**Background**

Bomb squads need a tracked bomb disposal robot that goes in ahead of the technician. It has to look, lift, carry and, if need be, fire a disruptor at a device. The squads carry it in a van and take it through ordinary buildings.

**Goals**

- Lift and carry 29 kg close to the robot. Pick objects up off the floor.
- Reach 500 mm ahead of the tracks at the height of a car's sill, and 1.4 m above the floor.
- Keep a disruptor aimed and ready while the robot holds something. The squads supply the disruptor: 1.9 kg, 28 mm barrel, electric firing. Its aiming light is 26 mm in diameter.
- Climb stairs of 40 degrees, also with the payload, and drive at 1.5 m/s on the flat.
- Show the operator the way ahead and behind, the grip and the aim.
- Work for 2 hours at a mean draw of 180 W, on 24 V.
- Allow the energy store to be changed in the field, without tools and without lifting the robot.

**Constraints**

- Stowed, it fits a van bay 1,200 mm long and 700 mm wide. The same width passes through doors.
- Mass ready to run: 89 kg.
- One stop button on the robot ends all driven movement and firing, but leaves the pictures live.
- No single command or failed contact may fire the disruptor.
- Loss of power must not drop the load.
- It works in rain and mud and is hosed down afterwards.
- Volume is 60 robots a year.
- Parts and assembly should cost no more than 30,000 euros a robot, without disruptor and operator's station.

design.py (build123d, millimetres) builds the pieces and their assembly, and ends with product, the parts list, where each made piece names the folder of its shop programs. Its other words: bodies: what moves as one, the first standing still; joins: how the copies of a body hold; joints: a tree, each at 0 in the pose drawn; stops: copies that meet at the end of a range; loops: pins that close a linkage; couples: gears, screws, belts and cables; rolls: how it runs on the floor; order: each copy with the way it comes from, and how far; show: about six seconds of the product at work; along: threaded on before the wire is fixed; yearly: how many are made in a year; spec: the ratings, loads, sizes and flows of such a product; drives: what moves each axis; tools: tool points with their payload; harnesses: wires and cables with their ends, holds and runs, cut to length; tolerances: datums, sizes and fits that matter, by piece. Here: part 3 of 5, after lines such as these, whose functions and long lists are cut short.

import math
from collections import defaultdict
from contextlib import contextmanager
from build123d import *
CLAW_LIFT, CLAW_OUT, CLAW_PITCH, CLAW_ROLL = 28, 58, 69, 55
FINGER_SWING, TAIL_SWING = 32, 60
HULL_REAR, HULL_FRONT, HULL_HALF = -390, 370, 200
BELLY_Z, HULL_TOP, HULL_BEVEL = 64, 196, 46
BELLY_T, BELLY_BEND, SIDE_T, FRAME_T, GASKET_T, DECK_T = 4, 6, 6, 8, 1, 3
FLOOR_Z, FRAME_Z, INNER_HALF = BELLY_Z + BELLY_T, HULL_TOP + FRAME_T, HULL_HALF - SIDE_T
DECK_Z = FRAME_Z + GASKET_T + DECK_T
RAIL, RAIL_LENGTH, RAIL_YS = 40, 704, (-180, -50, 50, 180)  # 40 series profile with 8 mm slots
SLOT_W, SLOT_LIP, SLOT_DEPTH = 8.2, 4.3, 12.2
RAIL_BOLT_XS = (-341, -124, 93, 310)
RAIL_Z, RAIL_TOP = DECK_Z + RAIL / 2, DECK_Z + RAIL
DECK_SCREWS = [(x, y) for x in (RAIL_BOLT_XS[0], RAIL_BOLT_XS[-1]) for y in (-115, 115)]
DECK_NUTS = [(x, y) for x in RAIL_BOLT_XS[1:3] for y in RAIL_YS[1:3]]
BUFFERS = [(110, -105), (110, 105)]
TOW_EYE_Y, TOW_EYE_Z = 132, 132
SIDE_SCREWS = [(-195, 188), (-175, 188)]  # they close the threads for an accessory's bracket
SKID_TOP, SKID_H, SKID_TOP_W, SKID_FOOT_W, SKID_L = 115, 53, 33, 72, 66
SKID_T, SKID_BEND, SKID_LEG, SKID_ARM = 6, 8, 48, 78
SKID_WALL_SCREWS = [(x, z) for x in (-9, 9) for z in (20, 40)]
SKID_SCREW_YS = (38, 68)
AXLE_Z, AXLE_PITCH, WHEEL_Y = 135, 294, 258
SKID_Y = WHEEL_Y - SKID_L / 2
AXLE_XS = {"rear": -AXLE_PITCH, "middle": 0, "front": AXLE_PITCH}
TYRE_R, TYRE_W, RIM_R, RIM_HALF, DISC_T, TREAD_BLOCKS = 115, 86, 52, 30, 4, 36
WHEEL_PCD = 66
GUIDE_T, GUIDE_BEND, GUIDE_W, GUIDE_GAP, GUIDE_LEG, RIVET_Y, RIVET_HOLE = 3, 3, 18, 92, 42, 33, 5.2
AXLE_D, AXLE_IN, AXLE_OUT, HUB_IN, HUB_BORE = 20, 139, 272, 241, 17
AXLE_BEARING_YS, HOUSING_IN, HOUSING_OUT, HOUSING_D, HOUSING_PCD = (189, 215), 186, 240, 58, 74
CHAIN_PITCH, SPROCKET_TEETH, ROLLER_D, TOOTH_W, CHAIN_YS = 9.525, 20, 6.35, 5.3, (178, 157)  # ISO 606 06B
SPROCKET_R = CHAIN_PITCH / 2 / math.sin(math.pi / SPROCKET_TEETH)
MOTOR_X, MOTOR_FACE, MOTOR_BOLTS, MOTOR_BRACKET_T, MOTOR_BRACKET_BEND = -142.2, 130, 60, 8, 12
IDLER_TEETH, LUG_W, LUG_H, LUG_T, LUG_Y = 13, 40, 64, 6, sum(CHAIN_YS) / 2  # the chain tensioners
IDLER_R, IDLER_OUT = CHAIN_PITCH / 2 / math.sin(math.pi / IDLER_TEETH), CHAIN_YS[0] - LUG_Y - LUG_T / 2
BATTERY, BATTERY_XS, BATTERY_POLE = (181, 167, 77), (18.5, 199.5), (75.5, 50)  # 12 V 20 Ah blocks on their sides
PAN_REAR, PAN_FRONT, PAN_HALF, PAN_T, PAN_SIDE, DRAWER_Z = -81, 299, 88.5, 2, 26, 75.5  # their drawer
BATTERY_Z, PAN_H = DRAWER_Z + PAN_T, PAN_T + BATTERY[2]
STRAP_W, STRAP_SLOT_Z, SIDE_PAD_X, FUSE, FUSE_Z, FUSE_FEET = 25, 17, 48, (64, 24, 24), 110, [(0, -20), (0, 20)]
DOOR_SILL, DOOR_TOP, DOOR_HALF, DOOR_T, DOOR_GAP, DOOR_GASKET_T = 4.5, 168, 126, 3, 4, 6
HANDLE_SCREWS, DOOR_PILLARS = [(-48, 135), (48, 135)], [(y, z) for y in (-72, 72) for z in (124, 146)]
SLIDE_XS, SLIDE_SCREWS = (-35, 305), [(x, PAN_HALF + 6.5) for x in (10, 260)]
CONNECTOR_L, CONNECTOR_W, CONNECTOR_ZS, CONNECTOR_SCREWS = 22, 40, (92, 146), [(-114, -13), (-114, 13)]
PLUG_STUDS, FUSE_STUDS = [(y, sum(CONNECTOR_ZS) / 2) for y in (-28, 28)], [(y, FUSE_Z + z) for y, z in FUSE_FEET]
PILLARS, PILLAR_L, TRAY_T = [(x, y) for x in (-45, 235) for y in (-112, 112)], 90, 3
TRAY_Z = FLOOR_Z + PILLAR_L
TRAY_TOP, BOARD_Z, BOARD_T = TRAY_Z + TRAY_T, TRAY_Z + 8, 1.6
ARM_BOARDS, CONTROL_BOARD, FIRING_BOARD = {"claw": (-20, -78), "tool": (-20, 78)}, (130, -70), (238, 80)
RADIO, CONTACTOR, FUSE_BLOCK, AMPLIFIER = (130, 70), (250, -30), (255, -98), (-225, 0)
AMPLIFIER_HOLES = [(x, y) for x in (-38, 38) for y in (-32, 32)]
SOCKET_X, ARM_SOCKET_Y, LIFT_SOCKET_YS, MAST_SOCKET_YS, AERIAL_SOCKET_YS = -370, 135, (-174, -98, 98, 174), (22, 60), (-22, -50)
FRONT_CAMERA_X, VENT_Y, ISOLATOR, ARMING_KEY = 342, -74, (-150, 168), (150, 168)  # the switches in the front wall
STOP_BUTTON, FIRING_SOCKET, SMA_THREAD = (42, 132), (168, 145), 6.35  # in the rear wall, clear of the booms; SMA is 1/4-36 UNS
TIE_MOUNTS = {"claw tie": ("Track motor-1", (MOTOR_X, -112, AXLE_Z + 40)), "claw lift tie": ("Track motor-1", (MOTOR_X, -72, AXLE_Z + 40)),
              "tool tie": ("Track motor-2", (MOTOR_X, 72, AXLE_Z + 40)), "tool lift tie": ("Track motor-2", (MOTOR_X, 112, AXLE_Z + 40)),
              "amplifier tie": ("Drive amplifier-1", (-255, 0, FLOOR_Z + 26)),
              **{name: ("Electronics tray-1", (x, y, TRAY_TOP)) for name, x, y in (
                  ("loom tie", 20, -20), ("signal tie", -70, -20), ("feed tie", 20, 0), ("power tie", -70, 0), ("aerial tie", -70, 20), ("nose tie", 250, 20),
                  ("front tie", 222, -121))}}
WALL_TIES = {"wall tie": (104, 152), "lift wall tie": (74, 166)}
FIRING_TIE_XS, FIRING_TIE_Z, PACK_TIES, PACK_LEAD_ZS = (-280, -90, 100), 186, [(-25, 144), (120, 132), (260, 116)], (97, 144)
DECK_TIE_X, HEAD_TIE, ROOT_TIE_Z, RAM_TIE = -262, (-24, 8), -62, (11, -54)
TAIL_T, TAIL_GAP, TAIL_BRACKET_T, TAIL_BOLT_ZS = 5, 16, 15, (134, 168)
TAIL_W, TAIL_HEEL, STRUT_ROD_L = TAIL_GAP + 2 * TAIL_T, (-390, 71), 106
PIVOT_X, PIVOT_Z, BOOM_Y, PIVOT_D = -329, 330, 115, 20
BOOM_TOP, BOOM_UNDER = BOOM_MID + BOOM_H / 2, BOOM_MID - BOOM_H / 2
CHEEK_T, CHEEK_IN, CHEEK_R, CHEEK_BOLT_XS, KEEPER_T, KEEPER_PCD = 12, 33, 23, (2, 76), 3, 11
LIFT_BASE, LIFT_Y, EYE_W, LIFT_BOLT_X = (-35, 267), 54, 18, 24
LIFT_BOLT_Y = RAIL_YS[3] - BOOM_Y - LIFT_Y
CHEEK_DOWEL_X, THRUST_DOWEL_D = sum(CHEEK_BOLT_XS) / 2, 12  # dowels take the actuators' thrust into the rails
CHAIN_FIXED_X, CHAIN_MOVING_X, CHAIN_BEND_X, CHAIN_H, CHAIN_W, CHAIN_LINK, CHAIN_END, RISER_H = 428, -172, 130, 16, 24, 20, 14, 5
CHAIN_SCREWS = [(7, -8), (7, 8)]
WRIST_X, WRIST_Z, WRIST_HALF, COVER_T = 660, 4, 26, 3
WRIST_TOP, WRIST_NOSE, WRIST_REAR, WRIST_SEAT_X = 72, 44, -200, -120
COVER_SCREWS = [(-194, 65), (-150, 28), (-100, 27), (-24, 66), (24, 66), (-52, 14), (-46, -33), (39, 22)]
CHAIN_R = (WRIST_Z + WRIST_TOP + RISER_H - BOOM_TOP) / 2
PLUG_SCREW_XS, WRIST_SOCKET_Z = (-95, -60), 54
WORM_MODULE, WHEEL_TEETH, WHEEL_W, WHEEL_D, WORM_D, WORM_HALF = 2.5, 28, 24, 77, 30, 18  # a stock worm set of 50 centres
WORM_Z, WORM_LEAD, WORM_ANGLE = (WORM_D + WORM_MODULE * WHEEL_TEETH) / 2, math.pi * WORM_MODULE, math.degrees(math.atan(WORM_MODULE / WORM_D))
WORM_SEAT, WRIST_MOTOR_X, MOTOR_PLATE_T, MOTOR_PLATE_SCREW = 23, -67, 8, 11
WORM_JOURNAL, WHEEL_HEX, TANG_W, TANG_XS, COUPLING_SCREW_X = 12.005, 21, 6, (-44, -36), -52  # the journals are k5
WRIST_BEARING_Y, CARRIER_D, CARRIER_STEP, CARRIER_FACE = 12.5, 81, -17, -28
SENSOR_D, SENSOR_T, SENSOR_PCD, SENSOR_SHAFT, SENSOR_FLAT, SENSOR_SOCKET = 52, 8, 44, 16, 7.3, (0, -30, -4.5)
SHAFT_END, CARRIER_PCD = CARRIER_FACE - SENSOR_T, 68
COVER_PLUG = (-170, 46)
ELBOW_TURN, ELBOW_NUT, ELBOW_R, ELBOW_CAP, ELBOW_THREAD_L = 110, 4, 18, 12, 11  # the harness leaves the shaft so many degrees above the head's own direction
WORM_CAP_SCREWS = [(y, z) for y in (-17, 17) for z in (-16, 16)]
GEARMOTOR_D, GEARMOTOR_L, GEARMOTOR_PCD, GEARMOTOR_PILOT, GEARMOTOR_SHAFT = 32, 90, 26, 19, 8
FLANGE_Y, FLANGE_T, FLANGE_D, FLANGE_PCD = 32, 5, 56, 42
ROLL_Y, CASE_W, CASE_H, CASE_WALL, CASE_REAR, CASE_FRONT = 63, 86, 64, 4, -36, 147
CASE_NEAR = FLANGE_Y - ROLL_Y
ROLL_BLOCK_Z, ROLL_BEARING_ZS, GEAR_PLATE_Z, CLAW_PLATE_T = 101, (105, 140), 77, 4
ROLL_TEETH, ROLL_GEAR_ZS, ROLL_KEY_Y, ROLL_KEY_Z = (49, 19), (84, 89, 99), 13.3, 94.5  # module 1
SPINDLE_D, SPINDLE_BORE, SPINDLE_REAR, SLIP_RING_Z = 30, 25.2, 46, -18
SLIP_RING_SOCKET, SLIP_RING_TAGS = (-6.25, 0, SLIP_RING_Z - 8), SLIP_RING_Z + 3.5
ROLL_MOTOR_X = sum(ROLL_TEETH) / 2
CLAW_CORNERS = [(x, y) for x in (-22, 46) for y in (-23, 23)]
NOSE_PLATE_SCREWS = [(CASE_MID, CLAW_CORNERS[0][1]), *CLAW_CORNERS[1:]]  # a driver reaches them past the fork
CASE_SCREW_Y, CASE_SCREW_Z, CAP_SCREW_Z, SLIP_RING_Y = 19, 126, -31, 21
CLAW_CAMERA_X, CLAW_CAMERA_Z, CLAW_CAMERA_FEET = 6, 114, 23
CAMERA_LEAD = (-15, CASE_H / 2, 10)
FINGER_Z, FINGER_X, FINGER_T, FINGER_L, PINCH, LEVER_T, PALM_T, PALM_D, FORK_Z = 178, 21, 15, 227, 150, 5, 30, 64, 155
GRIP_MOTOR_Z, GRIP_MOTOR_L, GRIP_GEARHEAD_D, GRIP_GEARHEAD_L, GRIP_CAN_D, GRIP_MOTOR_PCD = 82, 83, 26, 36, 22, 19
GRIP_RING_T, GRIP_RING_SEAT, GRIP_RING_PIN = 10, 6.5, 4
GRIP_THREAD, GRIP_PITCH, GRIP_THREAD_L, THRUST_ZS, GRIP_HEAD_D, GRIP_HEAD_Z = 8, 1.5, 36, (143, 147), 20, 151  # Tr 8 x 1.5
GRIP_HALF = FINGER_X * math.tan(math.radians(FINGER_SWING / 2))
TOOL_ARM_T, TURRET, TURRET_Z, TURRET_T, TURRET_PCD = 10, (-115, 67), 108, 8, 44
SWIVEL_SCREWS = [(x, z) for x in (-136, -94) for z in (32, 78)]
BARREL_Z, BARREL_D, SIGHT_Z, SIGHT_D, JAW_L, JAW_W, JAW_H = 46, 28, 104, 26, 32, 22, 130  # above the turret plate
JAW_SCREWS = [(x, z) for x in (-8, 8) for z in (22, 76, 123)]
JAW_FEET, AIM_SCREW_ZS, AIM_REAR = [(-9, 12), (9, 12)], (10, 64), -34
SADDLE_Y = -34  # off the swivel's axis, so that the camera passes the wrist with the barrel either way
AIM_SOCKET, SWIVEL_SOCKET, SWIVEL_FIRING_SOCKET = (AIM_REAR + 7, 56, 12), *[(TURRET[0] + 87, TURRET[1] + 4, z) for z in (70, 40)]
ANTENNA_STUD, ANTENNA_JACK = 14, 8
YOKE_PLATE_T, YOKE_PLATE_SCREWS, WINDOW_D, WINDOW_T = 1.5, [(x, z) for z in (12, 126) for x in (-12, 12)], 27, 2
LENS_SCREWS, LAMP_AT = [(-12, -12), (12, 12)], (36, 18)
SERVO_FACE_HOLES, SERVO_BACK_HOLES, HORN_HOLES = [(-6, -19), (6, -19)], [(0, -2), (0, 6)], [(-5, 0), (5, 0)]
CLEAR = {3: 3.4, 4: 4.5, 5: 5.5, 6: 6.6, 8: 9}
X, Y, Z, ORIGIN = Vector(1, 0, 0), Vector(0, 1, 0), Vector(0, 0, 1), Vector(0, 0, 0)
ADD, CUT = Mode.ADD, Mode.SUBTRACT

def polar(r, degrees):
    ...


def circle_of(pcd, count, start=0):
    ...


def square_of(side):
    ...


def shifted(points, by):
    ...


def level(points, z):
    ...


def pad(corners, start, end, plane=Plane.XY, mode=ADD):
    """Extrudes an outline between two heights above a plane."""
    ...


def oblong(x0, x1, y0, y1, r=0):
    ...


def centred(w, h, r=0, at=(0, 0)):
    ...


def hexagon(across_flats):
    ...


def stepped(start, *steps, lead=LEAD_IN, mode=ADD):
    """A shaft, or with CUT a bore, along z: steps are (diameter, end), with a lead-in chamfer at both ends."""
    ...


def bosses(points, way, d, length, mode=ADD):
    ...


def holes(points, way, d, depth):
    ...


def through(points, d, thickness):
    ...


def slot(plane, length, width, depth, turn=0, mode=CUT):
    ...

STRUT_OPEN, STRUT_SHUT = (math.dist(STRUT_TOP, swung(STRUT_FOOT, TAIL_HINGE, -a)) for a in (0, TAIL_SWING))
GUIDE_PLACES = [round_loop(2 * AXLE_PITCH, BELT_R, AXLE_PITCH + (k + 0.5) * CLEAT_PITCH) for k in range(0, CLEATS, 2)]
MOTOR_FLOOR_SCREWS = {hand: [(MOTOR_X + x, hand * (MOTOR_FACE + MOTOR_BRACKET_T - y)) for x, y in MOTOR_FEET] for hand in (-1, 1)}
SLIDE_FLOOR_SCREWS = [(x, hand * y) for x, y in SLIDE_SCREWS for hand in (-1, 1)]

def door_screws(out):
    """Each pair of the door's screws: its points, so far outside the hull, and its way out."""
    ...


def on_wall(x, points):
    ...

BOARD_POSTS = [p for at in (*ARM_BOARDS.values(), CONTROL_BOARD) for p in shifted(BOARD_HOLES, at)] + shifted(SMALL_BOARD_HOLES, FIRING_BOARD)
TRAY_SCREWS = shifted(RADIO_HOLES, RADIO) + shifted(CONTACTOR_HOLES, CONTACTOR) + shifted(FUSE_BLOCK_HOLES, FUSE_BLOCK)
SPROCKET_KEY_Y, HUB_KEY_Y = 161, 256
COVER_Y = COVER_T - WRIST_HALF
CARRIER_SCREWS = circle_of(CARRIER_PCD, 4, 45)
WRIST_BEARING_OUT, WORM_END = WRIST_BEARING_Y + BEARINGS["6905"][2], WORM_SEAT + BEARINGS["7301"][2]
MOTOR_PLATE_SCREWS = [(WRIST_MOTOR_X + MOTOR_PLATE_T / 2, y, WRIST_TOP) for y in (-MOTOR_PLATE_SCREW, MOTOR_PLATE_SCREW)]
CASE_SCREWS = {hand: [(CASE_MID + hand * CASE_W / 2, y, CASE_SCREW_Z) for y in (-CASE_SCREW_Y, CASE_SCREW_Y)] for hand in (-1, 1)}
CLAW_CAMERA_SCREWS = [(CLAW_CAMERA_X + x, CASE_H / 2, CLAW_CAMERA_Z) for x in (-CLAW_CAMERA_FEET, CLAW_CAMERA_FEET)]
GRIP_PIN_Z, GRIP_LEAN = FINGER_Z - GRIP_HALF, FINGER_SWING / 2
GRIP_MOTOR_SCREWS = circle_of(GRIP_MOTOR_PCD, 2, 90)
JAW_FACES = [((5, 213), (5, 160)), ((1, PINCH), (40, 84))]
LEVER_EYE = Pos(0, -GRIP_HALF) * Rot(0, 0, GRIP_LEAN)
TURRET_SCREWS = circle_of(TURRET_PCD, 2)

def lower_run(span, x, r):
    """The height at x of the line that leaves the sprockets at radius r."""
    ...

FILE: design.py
def make_grip_motor_shaft():
    with BuildPart() as shaft:
        stepped(-13.9, (6, 9.5))
        pad(centred(12, 3), 2, 7.8)  # its driving blade
    return shaft.part


def make_slip_ring():
    with BuildPart() as ring:
        stepped(SLIP_RING_Z - 14, (12.5, SLIP_RING_Z))
        slot(Plane.XY.offset(SLIP_RING_Z - 3), 2 * SLIP_RING_Y + 9, 14, 3, 90, ADD)
        pad(oblong(SLIP_RING_SOCKET[0], 0, -4, 4), SLIP_RING_SOCKET[2] - 3, SLIP_RING_Z)
        holes([(0, y, SLIP_RING_Z) for y in (-SLIP_RING_Y, SLIP_RING_Y)], -Z, CLEAR[3], 3)
        holes([SLIP_RING_Z * Z], -Z, 6.1, 10)
    return ring.part


def make_slip_ring_rotor():
    with BuildPart() as rotor:
        stepped(SLIP_RING_Z - 9.9, (6, SLIP_RING_Z + 0.5), (GRIP_CAN_D, SLIP_RING_TAGS), lead=0.2)
    return rotor.part


def make_swivel_actuator():
    x, y = TURRET
    with BuildPart() as case:
        pad(centred(60, 50, 4, TURRET), 20, 90)
        bosses([(x + 30, y + 4, 70), (x + 30, y + 4, 40)], X, 28, 48)
        bosses([SWIVEL_SOCKET, SWIVEL_FIRING_SOCKET], -X, 12, 9)
        holes([(x, y, 90)], -Z, 30.1, 20)
        holes([(u, FLANGE_Y + TOOL_ARM_T, z) for u, z in SWIVEL_SCREWS], Y, 5, 12)
    return case.part


def make_swivel_flange():
    with BuildPart() as flange:
        stepped(70.1, (30, 92), (56, TURRET_Z))
        holes(level(TURRET_SCREWS, TURRET_Z), -Z, 6, 14)
    return flange.part


def make_servo():
    """The output stands on the origin, along z."""
    with BuildPart() as servo:
        pad(oblong(-10, 10, -24.5, 9.5, 3), -23, 0)
        holes([ORIGIN], -Z, 8.1, 10)
        holes(level(SERVO_FACE_HOLES, 0), -Z, 3, 7)
        holes(level(SERVO_BACK_HOLES, -23), Z, 3, 7)
    return servo.part


def make_servo_horn():
    with BuildPart() as horn:
        stepped(-9.9, (8, 0.4), (16, 5), lead=0.2)
        holes(level(HORN_HOLES, 5), -Z, 3, 4.6)
    return horn.part


def make_gas_strut():
    """From its lower eye along x."""
    with BuildPart() as strut:
        bosses([(0, -TAIL_GAP / 2 + 0.3, 0)], Y, 18, TAIL_GAP - 0.6)
        bosses([ORIGIN], X, 12, 24)
        bosses([(23, 0, 0)], X, 19, 88)
        holes([(STRUT_SHUT - STRUT_ROD_L, 0, 0)], X, 14, STRUT_OPEN - STRUT_SHUT + 6)
        holes([(STRUT_SHUT - STRUT_ROD_L, 0, 0)], X, 8.1, STRUT_ROD_L)
        holes([(0, -10, 0)], Y, 8.1, 20)
    return strut.part


def make_gas_strut_rod():
    with BuildPart() as rod:
        bosses([-STRUT_ROD_L * X], X, 13.9, 6)
        bosses([-STRUT_ROD_L * X], X, 8, STRUT_ROD_L - 15)
        pad([(-19, -7), (9, -7, 6.5), (9, 7, 6.5), (-19, 7)], -TAIL_W / 2, TAIL_W / 2, Plane.XZ)
        pad(oblong(-13, 10, -TAIL_GAP / 2, TAIL_GAP / 2), -10, 10, mode=CUT)
        holes([(0, -20, 0)], Y, 8.1, 40)
    return rod.part


def make_energy_chain(out, moving, bundle):
    """The run that lies on the boom, or the bend and upper run, at that extension. Each ends in a bracket that clamps the harness."""
    low, bend = BOOM_TOP + CHAIN_H / 2, CHAIN_BEND_X + out
    end = (WRIST_X + out + CHAIN_MOVING_X, low + 2 * CHAIN_R) if moving else (CHAIN_FIXED_X, low)
    with BuildLine(Plane.XZ) as path:
        if moving:
            ThreePointArc((bend, low), (bend - CHAIN_R, low + CHAIN_R), (bend, end[1]))
        Line((bend, end[1]), end)
    line = path.wire()
    links = round(line.length / CHAIN_LINK)
    across = lambda t: Plane(line @ t, Y, line % t)
    with BuildPart() as chain:
        with BuildSketch(across(0)):
            Rectangle(CHAIN_W, CHAIN_H)
            Rectangle(CHAIN_W - 7, CHAIN_H - 4, mode=CUT)
        sweep(path=line)
        with Locations(*[across(k / links).location for k in range(1, links)]):
            Box(CHAIN_W - 7.5, 2 * CHAIN_H, 6, mode=CUT)
            with Locations((0, -CHAIN_H / 2), (0, CHAIN_H / 2)):
                Box(2 * CHAIN_W, CHAIN_H - 5, 1.5, mode=CUT)
        pad(centred(CHAIN_W, CHAIN_H, at=(0, end[1])), end[0], end[0] + CHAIN_END, Plane.YZ)
        holes([(end[0], 0, end[1])], X, bundle, CHAIN_END)
        holes(level(shifted(CHAIN_SCREWS, (end[0], 0)), end[1] - CHAIN_H / 2), Z, CLEAR[3], CHAIN_H)
    return chain.part


# ======== Bought electrics and tools

def make_battery():
    length, width, height = BATTERY
    poles = [(x, width / 2, BATTERY_POLE[1]) for x in (-BATTERY_POLE[0], BATTERY_POLE[0])]
    with BuildPart() as battery:
        pad(centred(length, width, 3), 0, height)
        bosses(poles, Y, 12, 2)
        holes([Vector(p) + 2 * Y for p in poles], -Y, 5, 12)
    return battery.part


def make_battery_strap():  # across one block; each end goes through a slot in the pan and is folded back on itself
    side, inner, low = BATTERY[1] / 2, PAN_HALF - PAN_T, STRAP_SLOT_Z
    half = [(side + 1, PAN_H + 1), (side + 1, PAN_SIDE + 18), (PAN_HALF + 1, PAN_SIDE + 0.5), (PAN_HALF + 1, low - 1), (inner - 1, low - 1),
            (inner - 1, PAN_SIDE + 8), (side, PAN_SIDE + 18), (side, PAN_H)]
    with BuildPart() as strap:
        pad(half + [(-y, z) for y, z in half[::-1]], -STRAP_W / 2, STRAP_W / 2, Plane.YZ)
        for hand in (-1, 1):
            pad([(hand * y, z) for y, z in ((inner, low), (PAN_HALF, low), (PAN_HALF, PAN_SIDE), (inner, PAN_SIDE + 8))], -STRAP_W / 2, STRAP_W / 2, Plane.YZ, CUT)
    return strap.part


def make_battery_plug():
    """x = 0 is the mating face; the nose guides it in."""
    low, high = CONNECTOR_ZS
    with BuildPart() as plug:
        pad(oblong(-CONNECTOR_W / 2, CONNECTOR_W / 2, low - 6, high + 6, 3), 0, CONNECTOR_L, Plane.YZ)
        pad(oblong(-12, 12, low, high, 5), -14, 0, Plane.YZ)
        chamfer(plug.edges().group_by(Axis.X)[0], 2.5)
        pad(centred(2 * PLUG_STUDS[1][0] + 16, 20, 4, (0, PLUG_STUDS[1][1])), CONNECTOR_L - 3, CONNECTOR_L, Plane.YZ)
        holes(on_wall(CONNECTOR_L, PLUG_STUDS), -X, CLEAR[5], 3)
    return plug.part


def make_battery_socket():
    low, high = CONNECTOR_ZS
    face = PAN_REAR - CONNECTOR_L - 0.5
    with BuildPart() as socket:
        pad(oblong(-CONNECTOR_W / 2, CONNECTOR_W / 2, FLOOR_Z, high + 6, 1), face - CONNECTOR_L, face, Plane.YZ)
        pad(oblong(-12.3, 12.3, low - 0.3, high + 0.3, 5), face - 15, face, Plane.YZ, CUT)
        holes(level(CONNECTOR_SCREWS, FLOOR_Z), Z, 5, 11)
    return socket.part


def make_handle():
    half = HANDLE_SCREWS[1][0]
    with BuildPart() as handle:
        pad([(-half - 6, 0), (-half - 6, 40, 18), (half + 6, 40, 18), (half + 6, 0), (half - 6, 0), (half - 6, 31, 9), (6 - half, 31, 9), (6 - half, 0)], -6, 6, Plane.XZ)
        holes([(-half, 0, 0), (half, 0, 0)], Z, 5, 12)
    return handle.part


def make_thumb_screw():
    with BuildPart() as screw:
        stepped(-16, (6, 0), (12, 10), (24, 15))
        holes(level(circle_of(25, 18), 10), Z, 2.5, 5)
    return screw.part


def make_flanged_box(size, feet, screw=4):
    """A unit on a 3 mm foot plate with a hole at each of feet."""
    length, width, height = size
    with BuildPart() as unit:
        pad(centred(length, width, 3), 0, height)
        pad(centred(2 * max(x for x, _ in feet) + 14, 2 * max(y for _, y in feet) + 12, 3), 0, 3)
        through(feet, CLEAR[screw], 3)
    return unit.part


def make_panel_part(thread, depth, *steps):
    """A switch or socket whose thread passes the panel below z = 0."""
    with BuildPart() as part:
        stepped(-depth, (thread - 2, -14), (thread, 0), *steps)
    return part.part


def make_aerial_socket():
    with BuildPart() as socket:
        stepped(-20, (SMA_THREAD, 10))
        pad(hexagon(11), 0, 2)
    return socket.part


def make_front_camera():
    with BuildPart() as camera:
        add(make_panel_part(16, 18, (24, 5)))
        pad(centred(44, 36, 4), 4, 34)
        bosses([(22, 0, 19)], X, 24, 5)
        holes([(27, 0, 19)], -X, 18, 2)
    return camera.part


def make_wrist_socket():
    with BuildPart() as socket:
        stepped(-10, (8, 0), (11, 2), (8, 9))
    return socket.part


def make_isolator():
    with BuildPart() as switch:
        add(make_panel_part(22, 40, (38, 8)))
        pad(centred(34, 8, 3), 8, 24)
    return switch.part


def make_arm_plug():
    with BuildPart() as plug:
        stepped(3, (27, 15), (22, 34), lead=1)
        bosses([(0, 0, 23)], -X, 21, 28)
        holes([(0, 0, 3)], Z, 23, 8)
    return plug.part


def make_small_camera():
    """Stands on z = 0 and looks along x."""
    with BuildPart() as camera:
        add(make_flanged_box((50, 34, 32), [(0, -CLAW_CAMERA_FEET), (0, CLAW_CAMERA_FEET)]))
        bosses([(25, 0, 17)], X, 24, 5)
        holes([(30, 0, 17)], -X, 18, 2)
        bosses([(-25, 0, 17)], -X, 5, 5)
    return camera.part


def make_rear_camera():
    lens = Plane((-17, 0, 14), Y, Vector(-math.cos(math.radians(20)), 0, -math.sin(math.radians(20))))
    with BuildPart() as camera:
        pad(centred(24, 34, 2), 0, 12)
        pad(centred(40, 32, 4, (0, -8)), -38, 0, lens)
        bosses([lens.from_local_coords((0, -8, 0))], lens.z_dir, 24, 6)
        holes([(0, y, 0) for y in (-9, 9)], Z, 4, 10)
    return camera.part


def make_aiming_camera():
    with BuildPart() as camera:
        pad(oblong(AIM_REAR - 128, AIM_REAR, -12, 68, 6), -JAW_W - 46, -JAW_W, Plane.XZ)
        pad(oblong(AIM_REAR - 4, 10, 2, 72, 4), -JAW_W - 4, -JAW_W, Plane.XZ)
        bosses([AIM_SOCKET], -X, 8, 7)
        bosses([(AIM_REAR - 128, JAW_W + 23, 22)], -X, 26, 14)
        holes([(0, JAW_W, z) for z in AIM_SCREW_ZS], Y, CLEAR[5], 4)
    return camera.part


def make_mast_camera():
    with BuildPart() as camera:
        pad(centred(32, 32, 2), -24, 0)
        stepped(0, (22, 4.5))
        holes([(0, 0, 4.5)], -Z, 16, 1.5)
        holes(level(LENS_SCREWS, 0), -Z, 3, 7)
    return camera.part


def make_camera_window():
    with BuildPart() as window:
        stepped(0, (WINDOW_D, WINDOW_T), lead=0.2)
    return window.part


def make_lamp():
    with BuildPart() as lamp:
        bosses([(-5, 0, 10)], X, 18, 27)
        stepped(-7, (6, 0), (9, 4), lead=0.3)
    return lamp.part


def make_reflector():
    with BuildPart() as reflector:
        pad(centred(46, 38, 3), 0, 2)
    return reflector.part


def make_intercom():
    with BuildPart() as box:
        pad(centred(34, 26, 3), 0, 30)
        holes([(x, 0, 0) for x in (-8, 8)], Z, 4, 8)
        holes([(-17, y, z) for y in (-6, 0, 6) for z in (9, 15, 21)], X, 3, 1)
    return box.part


def make_antenna(*steps):
    """Its M10 stud ends in an SMA jack, which passes the bracket's thread."""
    with BuildPart() as antenna:
        stepped(-ANTENNA_STUD, (10, 0), *steps, lead=1.5)
        bosses([-ANTENNA_STUD * Z], -Z, SMA_THREAD, ANTENNA_JACK)
    return antenna.part


def make_disruptor():
    with BuildPart() as tool:
        stepped(-128, (20, -104), (44, -62), (32, -20), (BARREL_D, 330), (32, 346), (BARREL_D, 388), lead=1)
        holes([(0, 0, 388)], -Z, 19, 10)
    return tool.part


def make_laser_sight():
    with BuildPart() as sight:
        stepped(-50, (SIGHT_D, 118), (18, 142), lead=2)
    return sight.part


# ======== Assembly: each copy's place, body and step
# Screws without a lock nut take a sealing thread lock, and flanges and covers a liquid gasket; neither is listed as a join

places, bodies = defaultdict(list), defaultdict(list, hull=[])
order, joins, joints, loops, couples, stops, drives = [], [], [], [], [], [], []
benches, frames, known, seats = [order], {}, {}, {}
HERE, UPRIGHT, FORWARD = Location(), Rot(90, 0, 0), Plane.YZ.location


def facing(point, way, x=None):
    return Plane(origin=point, x_dir=x, z_dir=way).location


def listed(vector, digits=3):
    return [round(v, digits) for v in vector]

def through_hatch(names, drawn_back):
    """The rest of the way out for copies that are still inside the hull when they are clear of their seats."""
    spots = [seats[name] + drawn_back for name in names if name in seats and not name.startswith(("Wheel hub", "Thumb screw"))]
    if spots and all(HULL_REAR < p.X < HULL_FRONT and abs(p.Y) < INNER_HALF and FLOOR_Z < p.Z < HULL_TOP for p in spots):
        inward = lambda values, limit: round(max(-limit - min(values), 0) + min(limit - max(values), 0))
        moves = [[0, inward([p.Y for p in spots], 110), 0], [inward([p.X for p in spots], 255), 0, 0], [0, 0, 180]]
        return [move for move in moves if any(move)]


class Station:
    """A frame on one body. Pieces, ways in and joints are given in that frame."""

    def __init__(self, frame=HERE, body="hull"):
        self.frame, self.body = frame, body

    def sub(self, at=HERE, body=None):
        return Station(self.frame * at, body or self.body)

    def point(self, *p):
        return listed((self.frame * Pos(*p)).position)

    def way(self, v):
        return listed((self.frame * Pos(*v)).position - self.frame.position, 6)

    def copy(self, piece, at=HERE):
        places[piece].append(self.frame * at)
        bodies[self.body].append(f"{piece}-{len(places[piece])}")
        seats[bodies[self.body][-1]] = places[piece][-1].position
        return bodies[self.body][-1]

    def step(self, names, way=None, travel=60, path=None, **words):
        if way is not None and len(benches) == 1 and (onward := through_hatch(names, Vector(self.way(way)) * travel)):
            words["path"] = [self.way(way * travel), *onward]
        elif path:
            words["path"] = [self.way(move) for move in path]
        elif way is not None:
            words.update({"from": self.way(way), "travel": travel})
        benches[-1].append({"put": names, **words})

    def put(self, piece, at=HERE, way=None, travel=60, **words):
        name = self.copy(piece, at)
        self.step([name], way, travel, **words)
        return name

    def put_all(self, piece, ats, way, travel=60):
        names = [self.copy(piece, at) for at in ats]
        self.step(names, way, travel)
        return names

    def screws(self, piece, points, out):
        """Screws, nuts or pins that bear at points and come from the side out."""
        length = piece.rpartition("x")[2]
        return self.put_all(piece, [facing(p, out) for p in points], out, (int(length) if length.isdigit() else 14) + 3)

    def unit(self, fixed, moving, body, at=HERE, way=None, travel=60, shift=HERE, **words):
        """The fixed and the moving part of a bought unit, in one step."""
        names = [self.copy(fixed, at), self.sub(body=body).copy(moving, at * shift)]
        self.step(names, way, travel, **words)
        return names

    def bearing(self, size, body, z, way, travel=60):
        return self.unit(f"Bearing {size} outer", f"Bearing {size} inner", body, Pos(0, 0, z), way, travel)

    def clevis_pin(self, d, grip, middle, out, clip_from, onward=()):
        pin = self.put(f"Clevis pin {d}x{grip}", facing(Vector(middle) + out * grip / 2, out), path=[out * (grip + 12), *onward])
        clip = self.put(f"E-clip {d - 2}", facing(Vector(middle) - out * (grip / 2 + 0.35), -out, -clip_from), clip_from, 15)
        joins.append([clip, pin, "snap"])

    def tie_mount(self, name, host, at, out=Z, along=X, travel=10):
        frames[name] = self.sub(facing(at, out, along))
        known[name] = frames[name].put("Tie mount", HERE, Z, travel)
        joins.append([known[name], host, "glue"])

    def joint(self, name, kind, axis, span=None, at=ORIGIN, **words):
        """A joint from this body to a new one of the joint's name."""
        joints.append({"name": name, "type": kind, "on": self.body, "moves": name, "at": self.point(*at), "axis": self.way(axis),
                       **({"range": listed(span)} if span else {}), **words})
        return name

    @contextmanager
    def aside(self, name, way=None, travel=60, **words):
        """What is put inside is built on the bench, and then goes in as one."""
        benches.append([])
        yield
        steps = benches.pop()
        benches[-1].append({"group": name, "steps": steps})
        self.step(["@" + name], way, travel, **words)


def seated(bearing, housing, shaft):
    joins.extend([[bearing[0], housing, "press"], [bearing[1], shaft, "press"]])


def drive(joint, by, rated, peak, speed, **words):
    drives.append({"joint": joint, "by": by, "rated": rated, "peak": peak, "speed": speed, **words})


def less(span, pose):
    return [end - pose for end in span]


def toward(start, end, y=0):
    """A frame at start (x, z) whose x points at end."""
    return Pos(start[0], y, start[1]) * Rot(0, -math.degrees(math.atan2(end[1] - start[1], end[0] - start[0])), 0)


hull = Station()
SHAFT_XS = {**AXLE_XS, "motor": MOTOR_X}
CHAINS = {"Rear chain": ("rear", "motor", 0), "Middle chain": ("motor", "middle", 1), "Front chain": ("middle", "front", 0)}


def assemble_hull():
    belly = hull.put("Hull belly")
    sides = [hull.put("Hull side", Pos(0, y, 0) * UPRIGHT, way) for y, way in ((-INNER_HALF, -Y), (HULL_HALF, Y))]
    lugs = [Pos((SHAFT_XS[a] + SHAFT_XS[b]) / 2, y + LUG_T / 2, FLOOR_Z) * UPRIGHT for y in (-LUG_Y, LUG_Y) for a, b, _ in CHAINS.values()]
    joins.extend([hull.put("Tensioner lug", at, path=[150 * Z]), belly, "weld"] for at in lugs)
    frame = hull.put("Top frame", Pos(0, 0, HULL_TOP), Z)
    joins.extend([a, b, "weld"] for a, b in [(belly, frame)] + [(side, other) for side in sides for other in (belly, frame)])  # TIG
    hull.put_all("Eye bolt", [facing((HULL_REAR, y, TOW_EYE_Z), -X, Z) for y in (-TOW_EYE_Y, TOW_EYE_Y)], -X, 20)
    hull.screws("Lock nut M8", [(HULL_REAR + BELLY_T, y, TOW_EYE_Z) for y in (-TOW_EYE_Y, TOW_EYE_Y)], X)
    hull.put("Tail bracket", Pos(0, TAIL_BRACKET_T / 2, 0) * UPRIGHT, -X)
    hull.screws("Cap screw M8x16", [(HULL_REAR + BELLY_T, 0, z) for z in TAIL_BOLT_ZS], X)
    for hand in (-1, 1):
        hull.screws("Button screw M5x6", [(x, hand * HULL_HALF, z) for x, z in SIDE_SCREWS], hand * Y)
    for turn in (0, 180):
        for x in (-AXLE_PITCH / 2, AXLE_PITCH / 2):
            skid = hull.sub(Rot(0, 0, turn) * Pos(x, HULL_HALF, SKID_TOP))
            skid.put("Skid bracket", HERE, Y)
            skid.screws("Button screw M5x12", [(u, SKID_T, z) for u, z in SKID_WALL_SCREWS], Y)
            skid.put("Skid", Pos(0, SKID_Y - HULL_HALF, 0) * Rot(0, 0, 180) * UPRIGHT, Y, 80)
            skid.screws("Button screw M6x20", [(0, y, SKID_T) for y in SKID_SCREW_YS], Z)


def fit_sprockets(shaft, rows, way):
    shaft.put("Key 6x36", Pos(0, AXLE_D / 2 - 3.5, SPROCKET_KEY_Y), Y, 15)
    names = {}
    for row in rows:
        names[row] = shaft.put("Sprocket", Pos(0, 0, CHAIN_YS[row]), way)
        shaft.screws("Set screw M6x8", [(0, AXLE_D / 2 + 10.5, CHAIN_YS[row] - 11)], Y)
    return names


def assemble_side(side, hand):
    """Axles, chain drive, wheels and track of one side. On each shaft z points outward and y upward."""
    across = lambda x: Pos(x, 0, AXLE_Z) * Rot(0, 0, 90 + 90 * hand) * UPRIGHT
    sprockets, tyres = {}, {}
    for which, x in AXLE_XS.items():
        fixed = hull.sub(across(x))
        axle = fixed.sub(body=fixed.joint(f"{side} {which} wheel", "hinge", hand * Z, at=WHEEL_Y * Z))
        with fixed.aside(f"{side} {which} cartridge", Z, 80):
            housing = fixed.put("Bearing housing")
            with fixed.aside(f"{side} {which} axle", Z, 110):
                shaft = axle.put("Axle")
                for y, way in zip(AXLE_BEARING_YS, (-Z, Z)):
                    seated(fixed.bearing("6204", axle.body, y, way, 70), housing, shaft)
            joins.append([fixed.put("Circlip 47", Pos(0, 0, AXLE_BEARING_YS[1] + 14.05), Z), housing, "snap"])
            joins.append([fixed.put("Shaft seal", Pos(0, 0, HOUSING_OUT - 7.5), Z), housing, "press"])
        fixed.screws("Cap screw M6x16", level(circle_of(HOUSING_PCD, 4, 45), INNER_HALF), -Z)
        sprockets[which] = fit_sprockets(axle, (0, 1) if which == "middle" else (0,), -Z)

    fixed = hull.sub(across(MOTOR_X))
    shaft = fixed.sub(body=fixed.joint(f"{side} drive", "hinge", hand * Z, at=MOTOR_FACE * Z))
    with hull.aside(f"{side} motor", path=[(0, -25 * hand, 0), (0, 0, 12), (50, 0, 0), (0, 0, 150)]):
        hull.put("Motor bracket" if hand < 0 else "Left motor bracket", Pos(MOTOR_X, hand * (MOTOR_FACE + MOTOR_BRACKET_T), FLOOR_Z) * Rot(0, 0, 90 + 90 * hand))
        motor = [hull.copy("Track motor", facing((MOTOR_X, hand * MOTOR_FACE, AXLE_Z), hand * Y, X)), shaft.copy("Track motor shaft")]
        fixed.step(motor, -Z, 70)
        fixed.screws("Button screw M6x20", level(square_of(MOTOR_BOLTS), MOTOR_FACE + MOTOR_BRACKET_T), Z)
        sprockets["motor"] = fit_sprockets(shaft, (1, 0), Z)
    hull.screws("Button screw M6x12", level(MOTOR_FLOOR_SCREWS[hand], BELLY_Z), -Z)
    hinges = {"motor": shaft.body, **{which: f"{side} {which} wheel" for which in AXLE_XS}}
    drive(hinges["rear"], motor, 26, 80, 960, brake=True)
    for piece, (driver, follower, row) in CHAINS.items():
        span, out = SHAFT_XS[follower] - SHAFT_XS[driver], (Z, -Z)[row]
        run, phase = hull.sub(across(SHAFT_XS[driver] + span / 2)), round(span / CHAIN_PITCH) % 2 * 180 / IDLER_TEETH
        rise, aside = polar(IDLER_R, phase)  # to the nearest roller
        height = lower_run(span, aside, SPROCKET_R) - rise
        centre = run.sub(Pos(0, height, CHAIN_YS[row]) * Rot(0, 0, 90 + phase))
        idler = centre.sub(body=centre.joint(f"{side} {follower} idler", "hinge", hand * Z))
        with run.aside(f"{side} {follower} tensioner", path=[(36 - height) * Y, -25 * Z, 70 * Y]):
            unit = [run.copy("Idler stud", facing(Vector(0, height, LUG_Y) + out * LUG_T / 2, out)), idler.copy("Idler sprocket")]
            run.step(unit)
            run.screws("Lock nut M8", [Vector(0, height, LUG_Y) - out * LUG_T / 2], -out)
        chain = run.put(piece, Pos(0, 0, CHAIN_YS[row]), in_place="wound")  # closed by a joining link
        couples.append({"follows": hinges[follower], "drive": hinges[driver], "between": [sprockets[follower][row], sprockets[driver][row]], "belt": chain})
        couples.append({"follows": idler.body, "drive": hinges[driver], "between": [unit[1], sprockets[driver][row]], "belt": chain, "crossed": True})

    for which, x in AXLE_XS.items():
        wheel = hull.sub(across(x), f"{side} {which} wheel")
        wheel.put("Key 5x25", Pos(0, HUB_BORE / 2 - 3, HUB_KEY_Y), Y, 15)
        wheel.put("Wheel hub", HERE, Z)
        wheel.put("Hub washer", Pos(0, 0, AXLE_OUT), Z, 10)
        wheel.screws("Cap screw M8x16", [(0, 0, AXLE_OUT + 4)], Z)
        tyres[wheel.body] = wheel.copy("Tyre", Pos(0, 0, WHEEL_Y))
        wheel.step([wheel.copy("Wheel rim", Pos(0, 0, WHEEL_Y)), tyres[wheel.body]], Z, 90)
        wheel.screws("Wheel bolt", level(circle_of(WHEEL_PCD, 4, 20), WHEEL_Y + DISC_T / 2), Z)

    track = hull.sub(across(0) * Pos(0, 0, WHEEL_Y))
    # Pulled over the flat tyres. It is 19 shorter than the way round them when full, so their pressure sets its tension and takes up wear:
    # 1 bar on 50 of width gives 560 N a run, which carries 950 N at a friction of 0.8. It runs round, but is listed with the hull
    with track.aside(f"{side} belt", Z, 100):
        carcass = track.put("Track carcass")
        joins.append([track.put("Track belt", HERE, Z, 100), carcass, "overmould"])
    for at in GUIDE_PLACES:
        guide = track.sub(at)
        stirrup = guide.put("Track guide", Pos(0, GUIDE_T, 0) * UPRIGHT, Y, 45)
        joins.extend([rivet, stirrup, "stake"] for rivet in guide.screws("Track rivet", [(0, GUIDE_T, z) for z in (-RIVET_Y, RIVET_Y)], Y))
    return [hinges["rear"], tyres[hinges["rear"]]]


def fit_panel_part(piece, point, out, thread, panel=FRAME_T):
    hull.put(piece, facing(point, out), out, 50)
    hull.put(f"Panel nut {thread}", facing(Vector(point) - out * panel, -out), -out, 16 if panel == FRAME_T else 38)


def assemble_electrics():
    for points, out in door_screws(-BELLY_T):
        joins.extend([hull.put("Door standoff", facing(p, out), -out, 15), "Hull belly-1", "press"] for p in points)
    for piece, at, thread in (("Isolator", ISOLATOR, "M22"), ("Arming switch", ARMING_KEY, "M16")):
        fit_panel_part(piece, (HULL_FRONT, *at), X, thread, BELLY_T)
    for piece, at, thread in (("Stop button", STOP_BUTTON, "M22"), ("Firing socket", FIRING_SOCKET, "M14")):
        fit_panel_part(piece, (HULL_REAR, *at), -X, thread, BELLY_T)
    fit_panel_part("Front camera", (FRONT_CAMERA_X, 0, FRAME_Z), Z, "M16")
    for piece, ys, thread in (("Arm socket", (-ARM_SOCKET_Y, ARM_SOCKET_Y), "M22"), ("Lift socket", LIFT_SOCKET_YS, "M16"),
                              ("Mast socket", MAST_SOCKET_YS, "M16"), ("Aerial socket", AERIAL_SOCKET_YS, "SMA"), ("Vent", [VENT_Y], "M8")):
        for y in ys:
            fit_panel_part(piece, (SOCKET_X, y, FRAME_Z), Z, thread)
    for k, x in enumerate(FIRING_TIE_XS):
        hull.tie_mount(f"firing tie {k}", "Hull side-2", (x, INNER_HALF, FIRING_TIE_Z), -Y)
    for arm, hand in (("claw", -1), ("tool", 1)):
        for name, (y, z) in WALL_TIES.items():
            hull.tie_mount(f"{arm} {name}", "Hull belly-1", (HULL_REAR + BELLY_T, hand * y, z), X, Y, 25)
    hull.put("Drive amplifier", Pos(*AMPLIFIER, FLOOR_Z), Z, 150)
    hull.screws("Button screw M4x12", level(shifted(AMPLIFIER_HOLES, AMPLIFIER), BELLY_Z), -Z)
    hull.screws("Lock nut M4", level(shifted(AMPLIFIER_HOLES, AMPLIFIER), FLOOR_Z + 3), Z)


def assemble_supply():
    for turn in (0, 180):
        hull.put("Drawer slide", Pos(sum(SLIDE_XS) * turn / 180, 0, FLOOR_Z) * Rot(0, 0, turn), path=[20 * Z, -20 * X, 130 * Z])
    hull.screws("Button screw M5x20", level(SLIDE_FLOOR_SCREWS, BELLY_Z), -Z)
    hull.put("Battery socket", HERE, Z, 150)
    hull.put_all("Tray pillar", [Pos(x, y, FLOOR_Z) for x, y in PILLARS], Z, 140)
    hull.screws("Button screw M5x12", level(PILLARS + CONNECTOR_SCREWS, BELLY_Z), -Z)
    with hull.aside("tray", Z, 80):
        tray = hull.put("Electronics tray", Pos(0, 0, TRAY_Z))
        joins.extend([post, tray, "press"] for post in hull.put_all("Board standoff", [Pos(x, y, TRAY_Z) for x, y in BOARD_POSTS], -Z, 15))
        for piece, at in (("Radio", RADIO), ("Contactor", CONTACTOR), ("Fuse block", FUSE_BLOCK)):
            hull.put(piece, Pos(*at, TRAY_TOP), Z, 30)
        hull.screws("Button screw M3x6", level(TRAY_SCREWS, TRAY_TOP + 3), Z)
    hull.screws("Button screw M5x10", level(PILLARS, TRAY_TOP), Z)
    hull.put_all("Arm board", [Pos(*at, BOARD_Z) for at in ARM_BOARDS.values()], Z, 80)
    hull.put("Control board", Pos(*CONTROL_BOARD, BOARD_Z), Z, 80)
    hull.put("Firing board", Pos(*FIRING_BOARD, BOARD_Z), Z, 80)
    hull.put_all("Button screw M3x6", [Pos(*at, BOARD_Z + BOARD_T) for at in BOARD_POSTS], Z)
    for name, (host, at) in TIE_MOUNTS.items():
        hull.tie_mount(name, host, at, travel=140)


def assemble_drawer():
    """With four thumb screws undone the batteries pull out forward, unplugging themselves. They are charged outside the hull, through their plug."""
    inside, side, pole_z = HULL_FRONT + DOOR_GAP, BATTERY[1] / 2, BATTERY_Z + BATTERY_POLE[1]
    with hull.aside("battery drawer", X, 500):
        pan = hull.put("Battery pan", Pos(0, 0, DRAWER_Z))
        for x, way, studs in ((PAN_REAR + PAN_T, X, PLUG_STUDS), (PAN_FRONT - PAN_T, -X, DOOR_PILLARS + FUSE_STUDS)):
            joins.extend([pin, pan, "press"] for pin in hull.put_all("Clinch stud", [facing(p, -way) for p in on_wall(x, studs)], way, 15))
            joins.append([hull.put("Battery pad", facing((x, 0, sum(CONNECTOR_ZS) / 2), way, Y), way, 15), pan, "glue"])
        for way in (-Y, Y):
            spots = [Vector(x + u, 0, DRAWER_Z + PAN_SIDE - 11) - way * (PAN_HALF - PAN_T) for x in BATTERY_XS for u in (-SIDE_PAD_X, SIDE_PAD_X)]
            joins.extend([cushion, pan, "glue"] for cushion in hull.put_all("Battery side pad", [facing(p, way, X) for p in spots], way, 15))
        hull.put("Battery plug", Pos(PAN_REAR - CONNECTOR_L, 0, 0), -X, 15)
        hull.screws("Lock nut M5", on_wall(PAN_REAR - 3, PLUG_STUDS), -X)
        hull.put("Main fuse", facing((PAN_FRONT, 0, FUSE_Z), X, Y), X, 15)
        hull.screws("Lock nut M5", on_wall(PAN_FRONT + 3, FUSE_STUDS), X)
        hull.put_all("Door pillar", [facing(p, X) for p in on_wall(PAN_FRONT, DOOR_PILLARS)], X, 15)
        with hull.aside("door", X, 60):
            door = hull.put("Battery door")
            joins.append([hull.put("Door gasket", HERE, -X, 50), door, "glue"])
            hull.put("Handle", facing((inside + DOOR_T, 0, HANDLE_SCREWS[0][1]), X, Y), X, 15)
            hull.screws("Button screw M5x12", on_wall(inside, HANDLE_SCREWS), -X)
        hull.screws("Button screw M5x12", on_wall(inside + DOOR_T, DOOR_PILLARS), X)
        blocks = [hull.put("Battery", Pos(x, 0, BATTERY_Z), Z, 90) for x in BATTERY_XS]
        for x in BATTERY_XS:
            joins.append([hull.put("Battery strap", Pos(x, 0, DRAWER_Z), in_place="tied"), pan, "tie"])
        hull.screws("Button screw M5x10", [(x + u * BATTERY_POLE[0], side + 3, pole_z) for x in BATTERY_XS for u in (-1, 1)], Y)
        for k, (x, z) in enumerate(PACK_TIES):
            hull.tie_mount(f"pack tie {k}", blocks[x > sum(BATTERY_XS) / 2], (x, -side, z), -Y)
    for points, out in door_screws(DOOR_GAP + DOOR_T):
        hull.put_all("Thumb screw", [facing(p, out) for p in points], out, 20)


def assemble_deck():
    hull.put("Deck shim", Pos(0, 0, FRAME_Z), Z)
    joins.append([hull.put("Deck gasket", Pos(0, 0, FRAME_Z), Z), "Top frame-1", "glue"])
    with hull.aside("deck", Z):
        deck = hull.put("Deck", Pos(0, 0, DECK_Z - DECK_T))
        joins.extend([nut, deck, "press"] for nut in hull.screws("Clinch nut", level(DECK_NUTS + BUFFERS, DECK_Z - DECK_T), -Z))
    hull.screws("Button screw M6x12", level(DECK_SCREWS, DECK_Z), Z)
    for arm, y in zip(ARM_BOARDS, LIFT_SOCKET_YS[1:3]):
        hull.tie_mount(f"{arm} deck tie", deck, (DECK_TIE_X, y, DECK_Z))
    hull.screws("Stow buffer", level(BUFFERS, DECK_Z), Z)
    for y in RAIL_YS:
        inward = math.copysign(1, math.copysign(BOOM_Y, y) - y)  # toward its boom
        face = y + inward * RAIL / 2
        bolts = [(LIFT_BASE[0] + x, y) for x in (-LIFT_BOLT_X, LIFT_BOLT_X)]
        with hull.aside(f"rail {y}", Z):
            rail = hull.put("Deck rail", Pos(0, y, RAIL_Z))
            hull.put_all("Slot nut", [Pos(*at, RAIL_TOP - SLOT_LIP) for at in bolts], -X, 370)
            hull.put_all("Slot nut", [facing((PIVOT_X + x, face - inward * SLOT_LIP, RAIL_Z), inward * Y, X) for x in CHEEK_BOLT_XS], -X, 120)
            for tip, out in (((PIVOT_X + CHEEK_DOWEL_X, face + inward * 10, RAIL_Z), inward * Y), ((LIFT_BASE[0], y, RAIL_TOP + 5), Z)):
                joins.append([hull.put("Dowel 12x40", facing(tip, -out), out, 45), rail, "press"])
            hull.put("Boom cheek", Pos(PIVOT_X, face + CHEEK_T * (inward > 0), PIVOT_Z) * UPRIGHT, inward * Y)
            hull.screws("Button screw M8x22", [(PIVOT_X + x, face + inward * CHEEK_T, RAIL_Z) for x in CHEEK_BOLT_XS], inward * Y)
            hull.put("Lift bracket", Pos(LIFT_BASE[0], y + inward * LIFT_BOLT_Y, RAIL_TOP) * Rot(0, 0, 90 + 90 * inward), Z)
            hull.screws("Countersunk screw M8x18", level(bolts, RAIL_TOP + 7), Z)
        hull.screws("Cap screw M6x40", [(x, y, RAIL_TOP - SLOT_DEPTH) for x in RAIL_BOLT_XS], Z)


def fit_wrist_shaft(head, screw):
    """The wrist's output shaft, screwed to what it carries."""
    axis = head.sub(facing(ORIGIN, Y, Z))
    with axis.aside(f"{head.body} shaft", -Z, 20):
        shaft = axis.put("Wrist shaft")
        joins.append([axis.put("Shaft grommet", Pos(0, 0, FLANGE_Y + 3.5), Z, 15), shaft, "press"])
    axis.screws(screw, level(circle_of(FLANGE_PCD, 6), FLANGE_Y - FLANGE_T), -Z)
    return shaft


def assemble_claw(head):
    case = frames["claw"] = head.sub(Pos(0, ROLL_Y, 0) * FORWARD)
    spindle = frames["spindle"] = case.sub(Rot(0, 0, CLAW_ROLL), case.joint("claw roll", "hinge", Z, at=CASE_SCREW_Z * Z))
    gearing = ROLL_TEETH[0] / ROLL_TEETH[1]
    pinion = case.sub(Pos(ROLL_MOTOR_X, 0, 0) * Rot(0, 0, -gearing * CLAW_ROLL), case.joint("roll motor", "hinge", Z, at=(ROLL_MOTOR_X, 0, GEAR_PLATE_Z)))
    rod = spindle.sub(body=spindle.joint("grip", "slide", Z, (0, 2 * GRIP_HALF), at=GRIP_PIN_Z * Z))
    nut = spindle.sub(body=spindle.joint("grip screw", "hinge", -Z, at=GRIP_MOTOR_Z * Z))
    plate_top = GEAR_PLATE_Z + CLAW_PLATE_T

    shell = case.put("Claw case")
    case.put("Nut ring", facing((CASE_NEAR + CASE_WALL, 0, 0), X, Z), -Z, 70)
    shaft = fit_wrist_shaft(head, "Countersunk screw M5x16")
    with case.aside("roll unit", Z, 190):
        block = case.put("Roll block")
        joins.append([case.put("Pinion bush", Pos(ROLL_MOTOR_X, 0, ROLL_BLOCK_Z), -Z, 35), block, "press"])
        with case.aside("spindle", Z, 155):
            tube = spindle.put("Roll spindle")
            with case.aside("nose plate", -Z, 140):
                plate = case.put("Claw nose plate", Pos(0, 0, CASE_FRONT))
                joins.append([case.put("Shaft seal 32", Pos(0, 0, CASE_FRONT + 0.3), Z, 10), plate, "press"])
            seated(case.bearing("6806", spindle.body, ROLL_BEARING_ZS[1], -Z, 135), block, tube)
            spindle.put("Roll spacer", HERE, -Z, 130)
            seated(case.bearing("6806", spindle.body, ROLL_BEARING_ZS[0], -Z, 100), block, tube)
            spindle.unit("Thrust race", "Thrust needles", nut.body, Pos(0, 0, THRUST_ZS[1] - 1), -Z, 135, Pos(0, 0, THRUST_ZS[0] - THRUST_ZS[1] + 1))
            bronze = nut.put("Grip nut", HERE, -Z, 130)
            with spindle.aside("grip motor", -Z, 95):
                ring = spindle.put("Grip ring", Pos(0, 0, GRIP_MOTOR_Z))
                grip = spindle.unit("Grip motor", "Grip motor shaft", nut.body, Pos(0, 0, GRIP_MOTOR_Z), -Z, 20)
                spindle.screws("Cap screw M3x12", level(GRIP_MOTOR_SCREWS, GRIP_MOTOR_Z + GRIP_RING_SEAT), Z)
            for way in (X, -X):
                joins.append([spindle.put("Grooved pin 4x8", facing(way * 6.7 + (GRIP_MOTOR_Z + GRIP_RING_PIN) * Z, way), way, 15), ring, "press"])
        case.screws("Countersunk screw M4x12", level(NOSE_PLATE_SCREWS, CASE_FRONT + CLAW_PLATE_T), Z)
        spindle.put("Key 6x20", Pos(0, ROLL_KEY_Y, ROLL_KEY_Z), path=[1.8 * Y, -15 * Z, 20 * Y])
        gear = spindle.put("Roll gear", HERE, -Z, 115)
        joins.append([spindle.put("Circlip 30", Pos(0, 0, ROLL_GEAR_ZS[0] - 1.55), -Z, 90), tube, "snap"])
        case.screws("Gear pillar", level(CLAW_CORNERS, ROLL_BLOCK_Z), -Z)
        with case.aside("roll drive", -Z, 140):
            case.put("Gear plate", Pos(0, 0, GEAR_PLATE_Z))
            frames["roll motor"] = case.sub(Pos(ROLL_MOTOR_X, 0, GEAR_PLATE_Z) * Rot(0, 0, 45))
            motor = [frames["roll motor"].copy("Gearmotor"), pinion.copy("Gearmotor shaft", Pos(0, 0, GEAR_PLATE_Z))]
            case.step(motor, -Z, 30)
            case.screws("Button screw M3x8", level(shifted(circle_of(GEARMOTOR_PCD, 4, 45), (ROLL_MOTOR_X, 0)), plate_top), Z)
            couples.append({"follows": pinion.body, "drive": spindle.body, "ratio": -gearing, "between": [pinion.put("Roll pinion", HERE, Z, 25), gear]})
        case.screws("Button screw M4x10", level(CLAW_CORNERS, GEAR_PLATE_Z), -Z)
        case.screws("Slip ring pillar", [(0, y, GEAR_PLATE_Z) for y in (-SLIP_RING_Y, SLIP_RING_Y)], -Z)
        sleeve = spindle.put("Slip ring sleeve", HERE, -Z, 30)
        rotor = case.unit("Slip ring", "Slip ring rotor", spindle.body, HERE, -Z, 30)[1]
        joins.extend([part, sleeve, "glue"] for part in (grip[0], rotor))  # retaining compound
        case.screws("Button screw M3x8", [(0, y, SLIP_RING_Z - 3) for y in (-SLIP_RING_Y, SLIP_RING_Y)], -Z)
    joins.append([case.put("Grommet", facing(CAMERA_LEAD, Y), Y, 10), shell, "press"])
    case.put("Claw guard", facing((CASE_NEAR, 0, 0), -X, Z), -X, 20)
    case.screws("Button screw M4x16", [Vector(p) - 3 * X for p in CASE_SCREWS[-1]], -X)
    case.screws("Button screw M4x12", CASE_SCREWS[1], X)
    case.put("Claw camera", facing((CLAW_CAMERA_X, CASE_H / 2, CLAW_CAMERA_Z), Y, Z), Y, 20)
    case.screws("Button screw M4x16", [Vector(p) + 3 * Y for p in CLAW_CAMERA_SCREWS], Y)
    with spindle.aside("fingers", Z, 90):  # the grip motor draws the screw in
        tongue = rod.put("Grip screw")
        joins.append([rod.put("Grip pin", facing((0, -7, GRIP_PIN_Z), Y), Y, 15), tongue, "press"])
        for name, turn in (("right finger", 0), ("left finger", 180)):
            palm = spindle.sub(Rot(0, 0, turn))
            finger = palm.sub(Pos(0, FINGER_T / 2, FINGER_Z) * UPRIGHT, palm.joint(name, "hinge", Y, (0, FINGER_SWING), at=(FINGER_X, 0, FINGER_Z)))
            jaw = finger.put("Finger", HERE, -Z, 25)
            eye = finger.sub(LEVER_EYE)
            shoe = eye.sub(body=eye.joint(f"{name} block", "slide", X, (0, math.hypot(FINGER_X, GRIP_HALF) - FINGER_X), at=LEVER_T / 2 * Z))
            shoe.put("Grip block", Pos(0, 0, 0.05), -Z, 15)
            loops.append({"between": [shoe.body, rod.body], "at": eye.point(0, 0, LEVER_T / 2), "axis": palm.way(Y)})
            for start, end in JAW_FACES:
                along = (Vector(end) - Vector(start)).normalized()
                out = along.cross(Z)
                joins.append([finger.put("Finger pad", facing(Vector(*start, FINGER_T / 2) + along * 5, out, along), -Z, 20), jaw, "glue"])
    for x in (-FINGER_X, FINGER_X):
        spindle.clevis_pin(8, PALM_T, (x, 0, FINGER_Z), Y, Z)
    couples.append({"follows": nut.body, "drive": rod.body, "ratio": 360 / GRIP_PITCH, "between": [bronze, tongue]})
    stops.append({"joint": rod.body, "at": 0, "between": ["Finger-1", "Finger-2"]})
    drive(spindle.body, motor, 25, 30, 81, brake=True)  # without power the brake holds 0.1 x 196 x 49 / 19 = 50 N m
    # 4 N m on the greased, self-locking screw at 37 %: 15 MPa on its flanks. On levers of 21 to 185.5 that is 350 N between the pads,
    # 333 after the pins' friction: at a friction of 0.6 they hold 400 N, 1.4 times the payload
    drive(rod.body, grip, 6200, 6950, 1.4)
    known["roll motor"] = motor[0]
    return shaft


def assemble_tool_head(head):
    head.put("Tool arm", Pos(0, FLANGE_Y + TOOL_ARM_T, 0) * UPRIGHT)
    shaft = fit_wrist_shaft(head, "Countersunk screw M5x14")
    swivel = head.joint("tool swivel", "hinge", -Z, (0, 180), at=(*TURRET, TURRET_Z))
    drive(swivel, head.unit("Swivel actuator", "Swivel flange", swivel, HERE, Y, shift=Pos(*TURRET)), 10, 20, 20)
    head.screws("Button screw M5x20", [(x, FLANGE_Y, z) for x, z in SWIVEL_SCREWS], -Y)
    turret = frames["turret"] = head.sub(Pos(*TURRET, TURRET_Z + TURRET_T), swivel)
    saddle = frames["saddle"] = turret.sub(Pos(0, SADDLE_Y, 0))
    with turret.aside("saddle", Z):
        turret.put("Turret plate", Pos(0, 0, -TURRET_T))
        saddle.put("Tool saddle", HERE, Z)
        saddle.screws("Countersunk screw M6x20", level(JAW_FEET, -TURRET_T), -Z)
    turret.screws("Button screw M6x20", level(TURRET_SCREWS, 0), Z)
    tools = [saddle.put(piece, facing(z * Z, -X), -Y) for piece, z in (("Disruptor", BARREL_Z), ("Laser sight", SIGHT_Z))]
    clamp = saddle.put("Tool clamp", Rot(0, 0, 180), -Y)
    joins.extend([tool, clamp, "clamp"] for tool in tools)
    saddle.screws("Cap screw M5x30", [(x, -JAW_W, z) for x, z in JAW_SCREWS], -Y)
    saddle.put("Aiming camera", path=[5 * Z, 60 * Y])
    saddle.screws("Button screw M5x12", [(0, JAW_W + 4, z) for z in AIM_SCREW_ZS], Y)
    return shaft

def assemble_wrist(arm, wrist, name, angle, span, assemble_head):
    head = frames[f"{arm} head"] = wrist.sub(Rot(0, -angle, 0), wrist.joint(name, "hinge", -Y, less(span, angle)))
    fixed, output = wrist.sub(facing(ORIGIN, Y, Z)), head.sub(facing(ORIGIN, Y, Z))
    line = wrist.sub(Pos(0, 0, WORM_Z) * FORWARD)
    worm = line.sub(Rot(0, 0, WHEEL_TEETH * angle), line.joint(f"{arm} worm", "hinge", Z))

    housing = known[f"{arm} wrist"] = wrist.put("Wrist housing")
    inboard = fixed.bearing("6905", head.body, WRIST_BEARING_Y, -Z, 50)
    joins.append([fixed.put("Shaft seal 28", Pos(0, 0, WRIST_HALF - 4), Z, 10), housing, "press"])
    thrust = line.bearing("7301", worm.body, -WORM_END, Z, 85)
    known[f"{arm} wrist socket"], = wrist.screws("Wrist socket", [(WRIST_REAR, 0, WRIST_SOCKET_Z)], -X)
    with wrist.aside(f"{arm} head", Y):
        shaft = assemble_head(head)
    wheel = output.put("Worm wheel", HERE, -Z, 55)
    with line.aside(f"{arm} worm", Z, 95, lead=WORM_LEAD, at=line.point(0, 0, 0)):
        arbor = worm.put("Worm shaft")
        worm.put("Key 4x25", Pos(0, WORM_JOURNAL / 2 - 2.5, 0), Y, 15)
        screw = worm.put("Worm", HERE, Z, 65)
        seated(line.bearing("7301", worm.body, WORM_SEAT, Z, 35), housing, arbor)
    seated(thrust, housing, arbor)
    with wrist.aside(f"{arm} wrist motor", path=[-9 * X, -45 * Y]):
        line.put("Motor plate", Pos(0, 0, WRIST_MOTOR_X))
        motor = [line.copy("Wrist gearmotor", Pos(0, 0, WRIST_MOTOR_X)), worm.copy("Wrist gearmotor shaft", Pos(0, 0, WRIST_MOTOR_X))]
        line.step(motor, -Z, 30)
        line.screws("Button screw M3x12", level(circle_of(GEARMOTOR_PCD, 4), WRIST_MOTOR_X + MOTOR_PLATE_T), Z)
        worm.put("Worm coupling", HERE, Z, 25)
        worm.screws("Set screw M4x5", [(GEARMOTOR_SHAFT / 2 + 5, 0, COUPLING_SCREW_X)], X)
    wrist.screws("Countersunk screw M4x12", MOTOR_PLATE_SCREWS, Z)
    line.put("Worm shim", Pos(0, 0, WORM_END), Z, 15)
    line.put("Worm cap", Pos(0, 0, WRIST_NOSE), Z, 15)
    line.screws("Button screw M4x12", level(WORM_CAP_SCREWS, WRIST_NOSE + 4), Z)
    with fixed.aside(f"{arm} carrier", -Z, 30):
        carrier = fixed.put("Bearing carrier")
        seated(fixed.bearing("6904", head.body, -WRIST_BEARING_OUT, Z, 15), carrier, shaft)
    seated(inboard, housing, shaft)
    joins.append([output.put("Circlip 20", Pos(0, 0, -WRIST_BEARING_OUT - 1.25), -Z, 20), shaft, "snap"])
    joins.append([fixed.put("Shaft seal 20", Pos(0, 0, CARRIER_FACE + 0.5), -Z, 20), carrier, "press"])
    wrist.put("Wrist cover", Pos(0, COVER_Y, 0) * UPRIGHT, -Y, 15)
    wrist.screws("Button screw M3x8", [(x, -WRIST_HALF, z) for x, z in COVER_SCREWS + CARRIER_SCREWS], -Y)
    wrist.screws("Screw plug", [(COVER_PLUG[0], -WRIST_HALF, COVER_PLUG[1])], -Y)
    sensor = fixed.unit("Wrist potentiometer", "Potentiometer hub", head.body, Pos(0, 0, CARRIER_FACE), -Z, 15, Rot(0, 0, -angle))
    fixed.screws("Button screw M3x8", level(circle_of(SENSOR_PCD, 4, 45), CARRIER_FACE - 3), -Z)
    elbow = frames[f"{arm} elbow"] = head.sub(facing(SHAFT_END * Y, -Y, X) * Rot(0, 0, ELBOW_TURN))
    elbow.put("Elbow gland", HERE, Z, 15)
    known[f"{arm} wrist motor"], known[f"{arm} sensor"] = motor[0], sensor[0]
    couples.append({"follows": worm.body, "drive": name, "ratio": WHEEL_TEETH, "between": [screw, wheel]})
    # 10 N m, 12 at peak, through the 28:1 worm at 40 %; the chamber is packed with synthetic worm gear grease (friction 0.08 to 0.11).
    # 112 N m is 3200 N on the wheel: 150 MPa in one tooth alone, against 280 at which its bronze yields, and 2100 N on a bearing that bears 3650.
    # The worm locks itself at rest; shaken, it is held by the 196:1 gearmotor, whose bridge shorts the winding.
    drive(name, motor, 112, 135, 7.5)
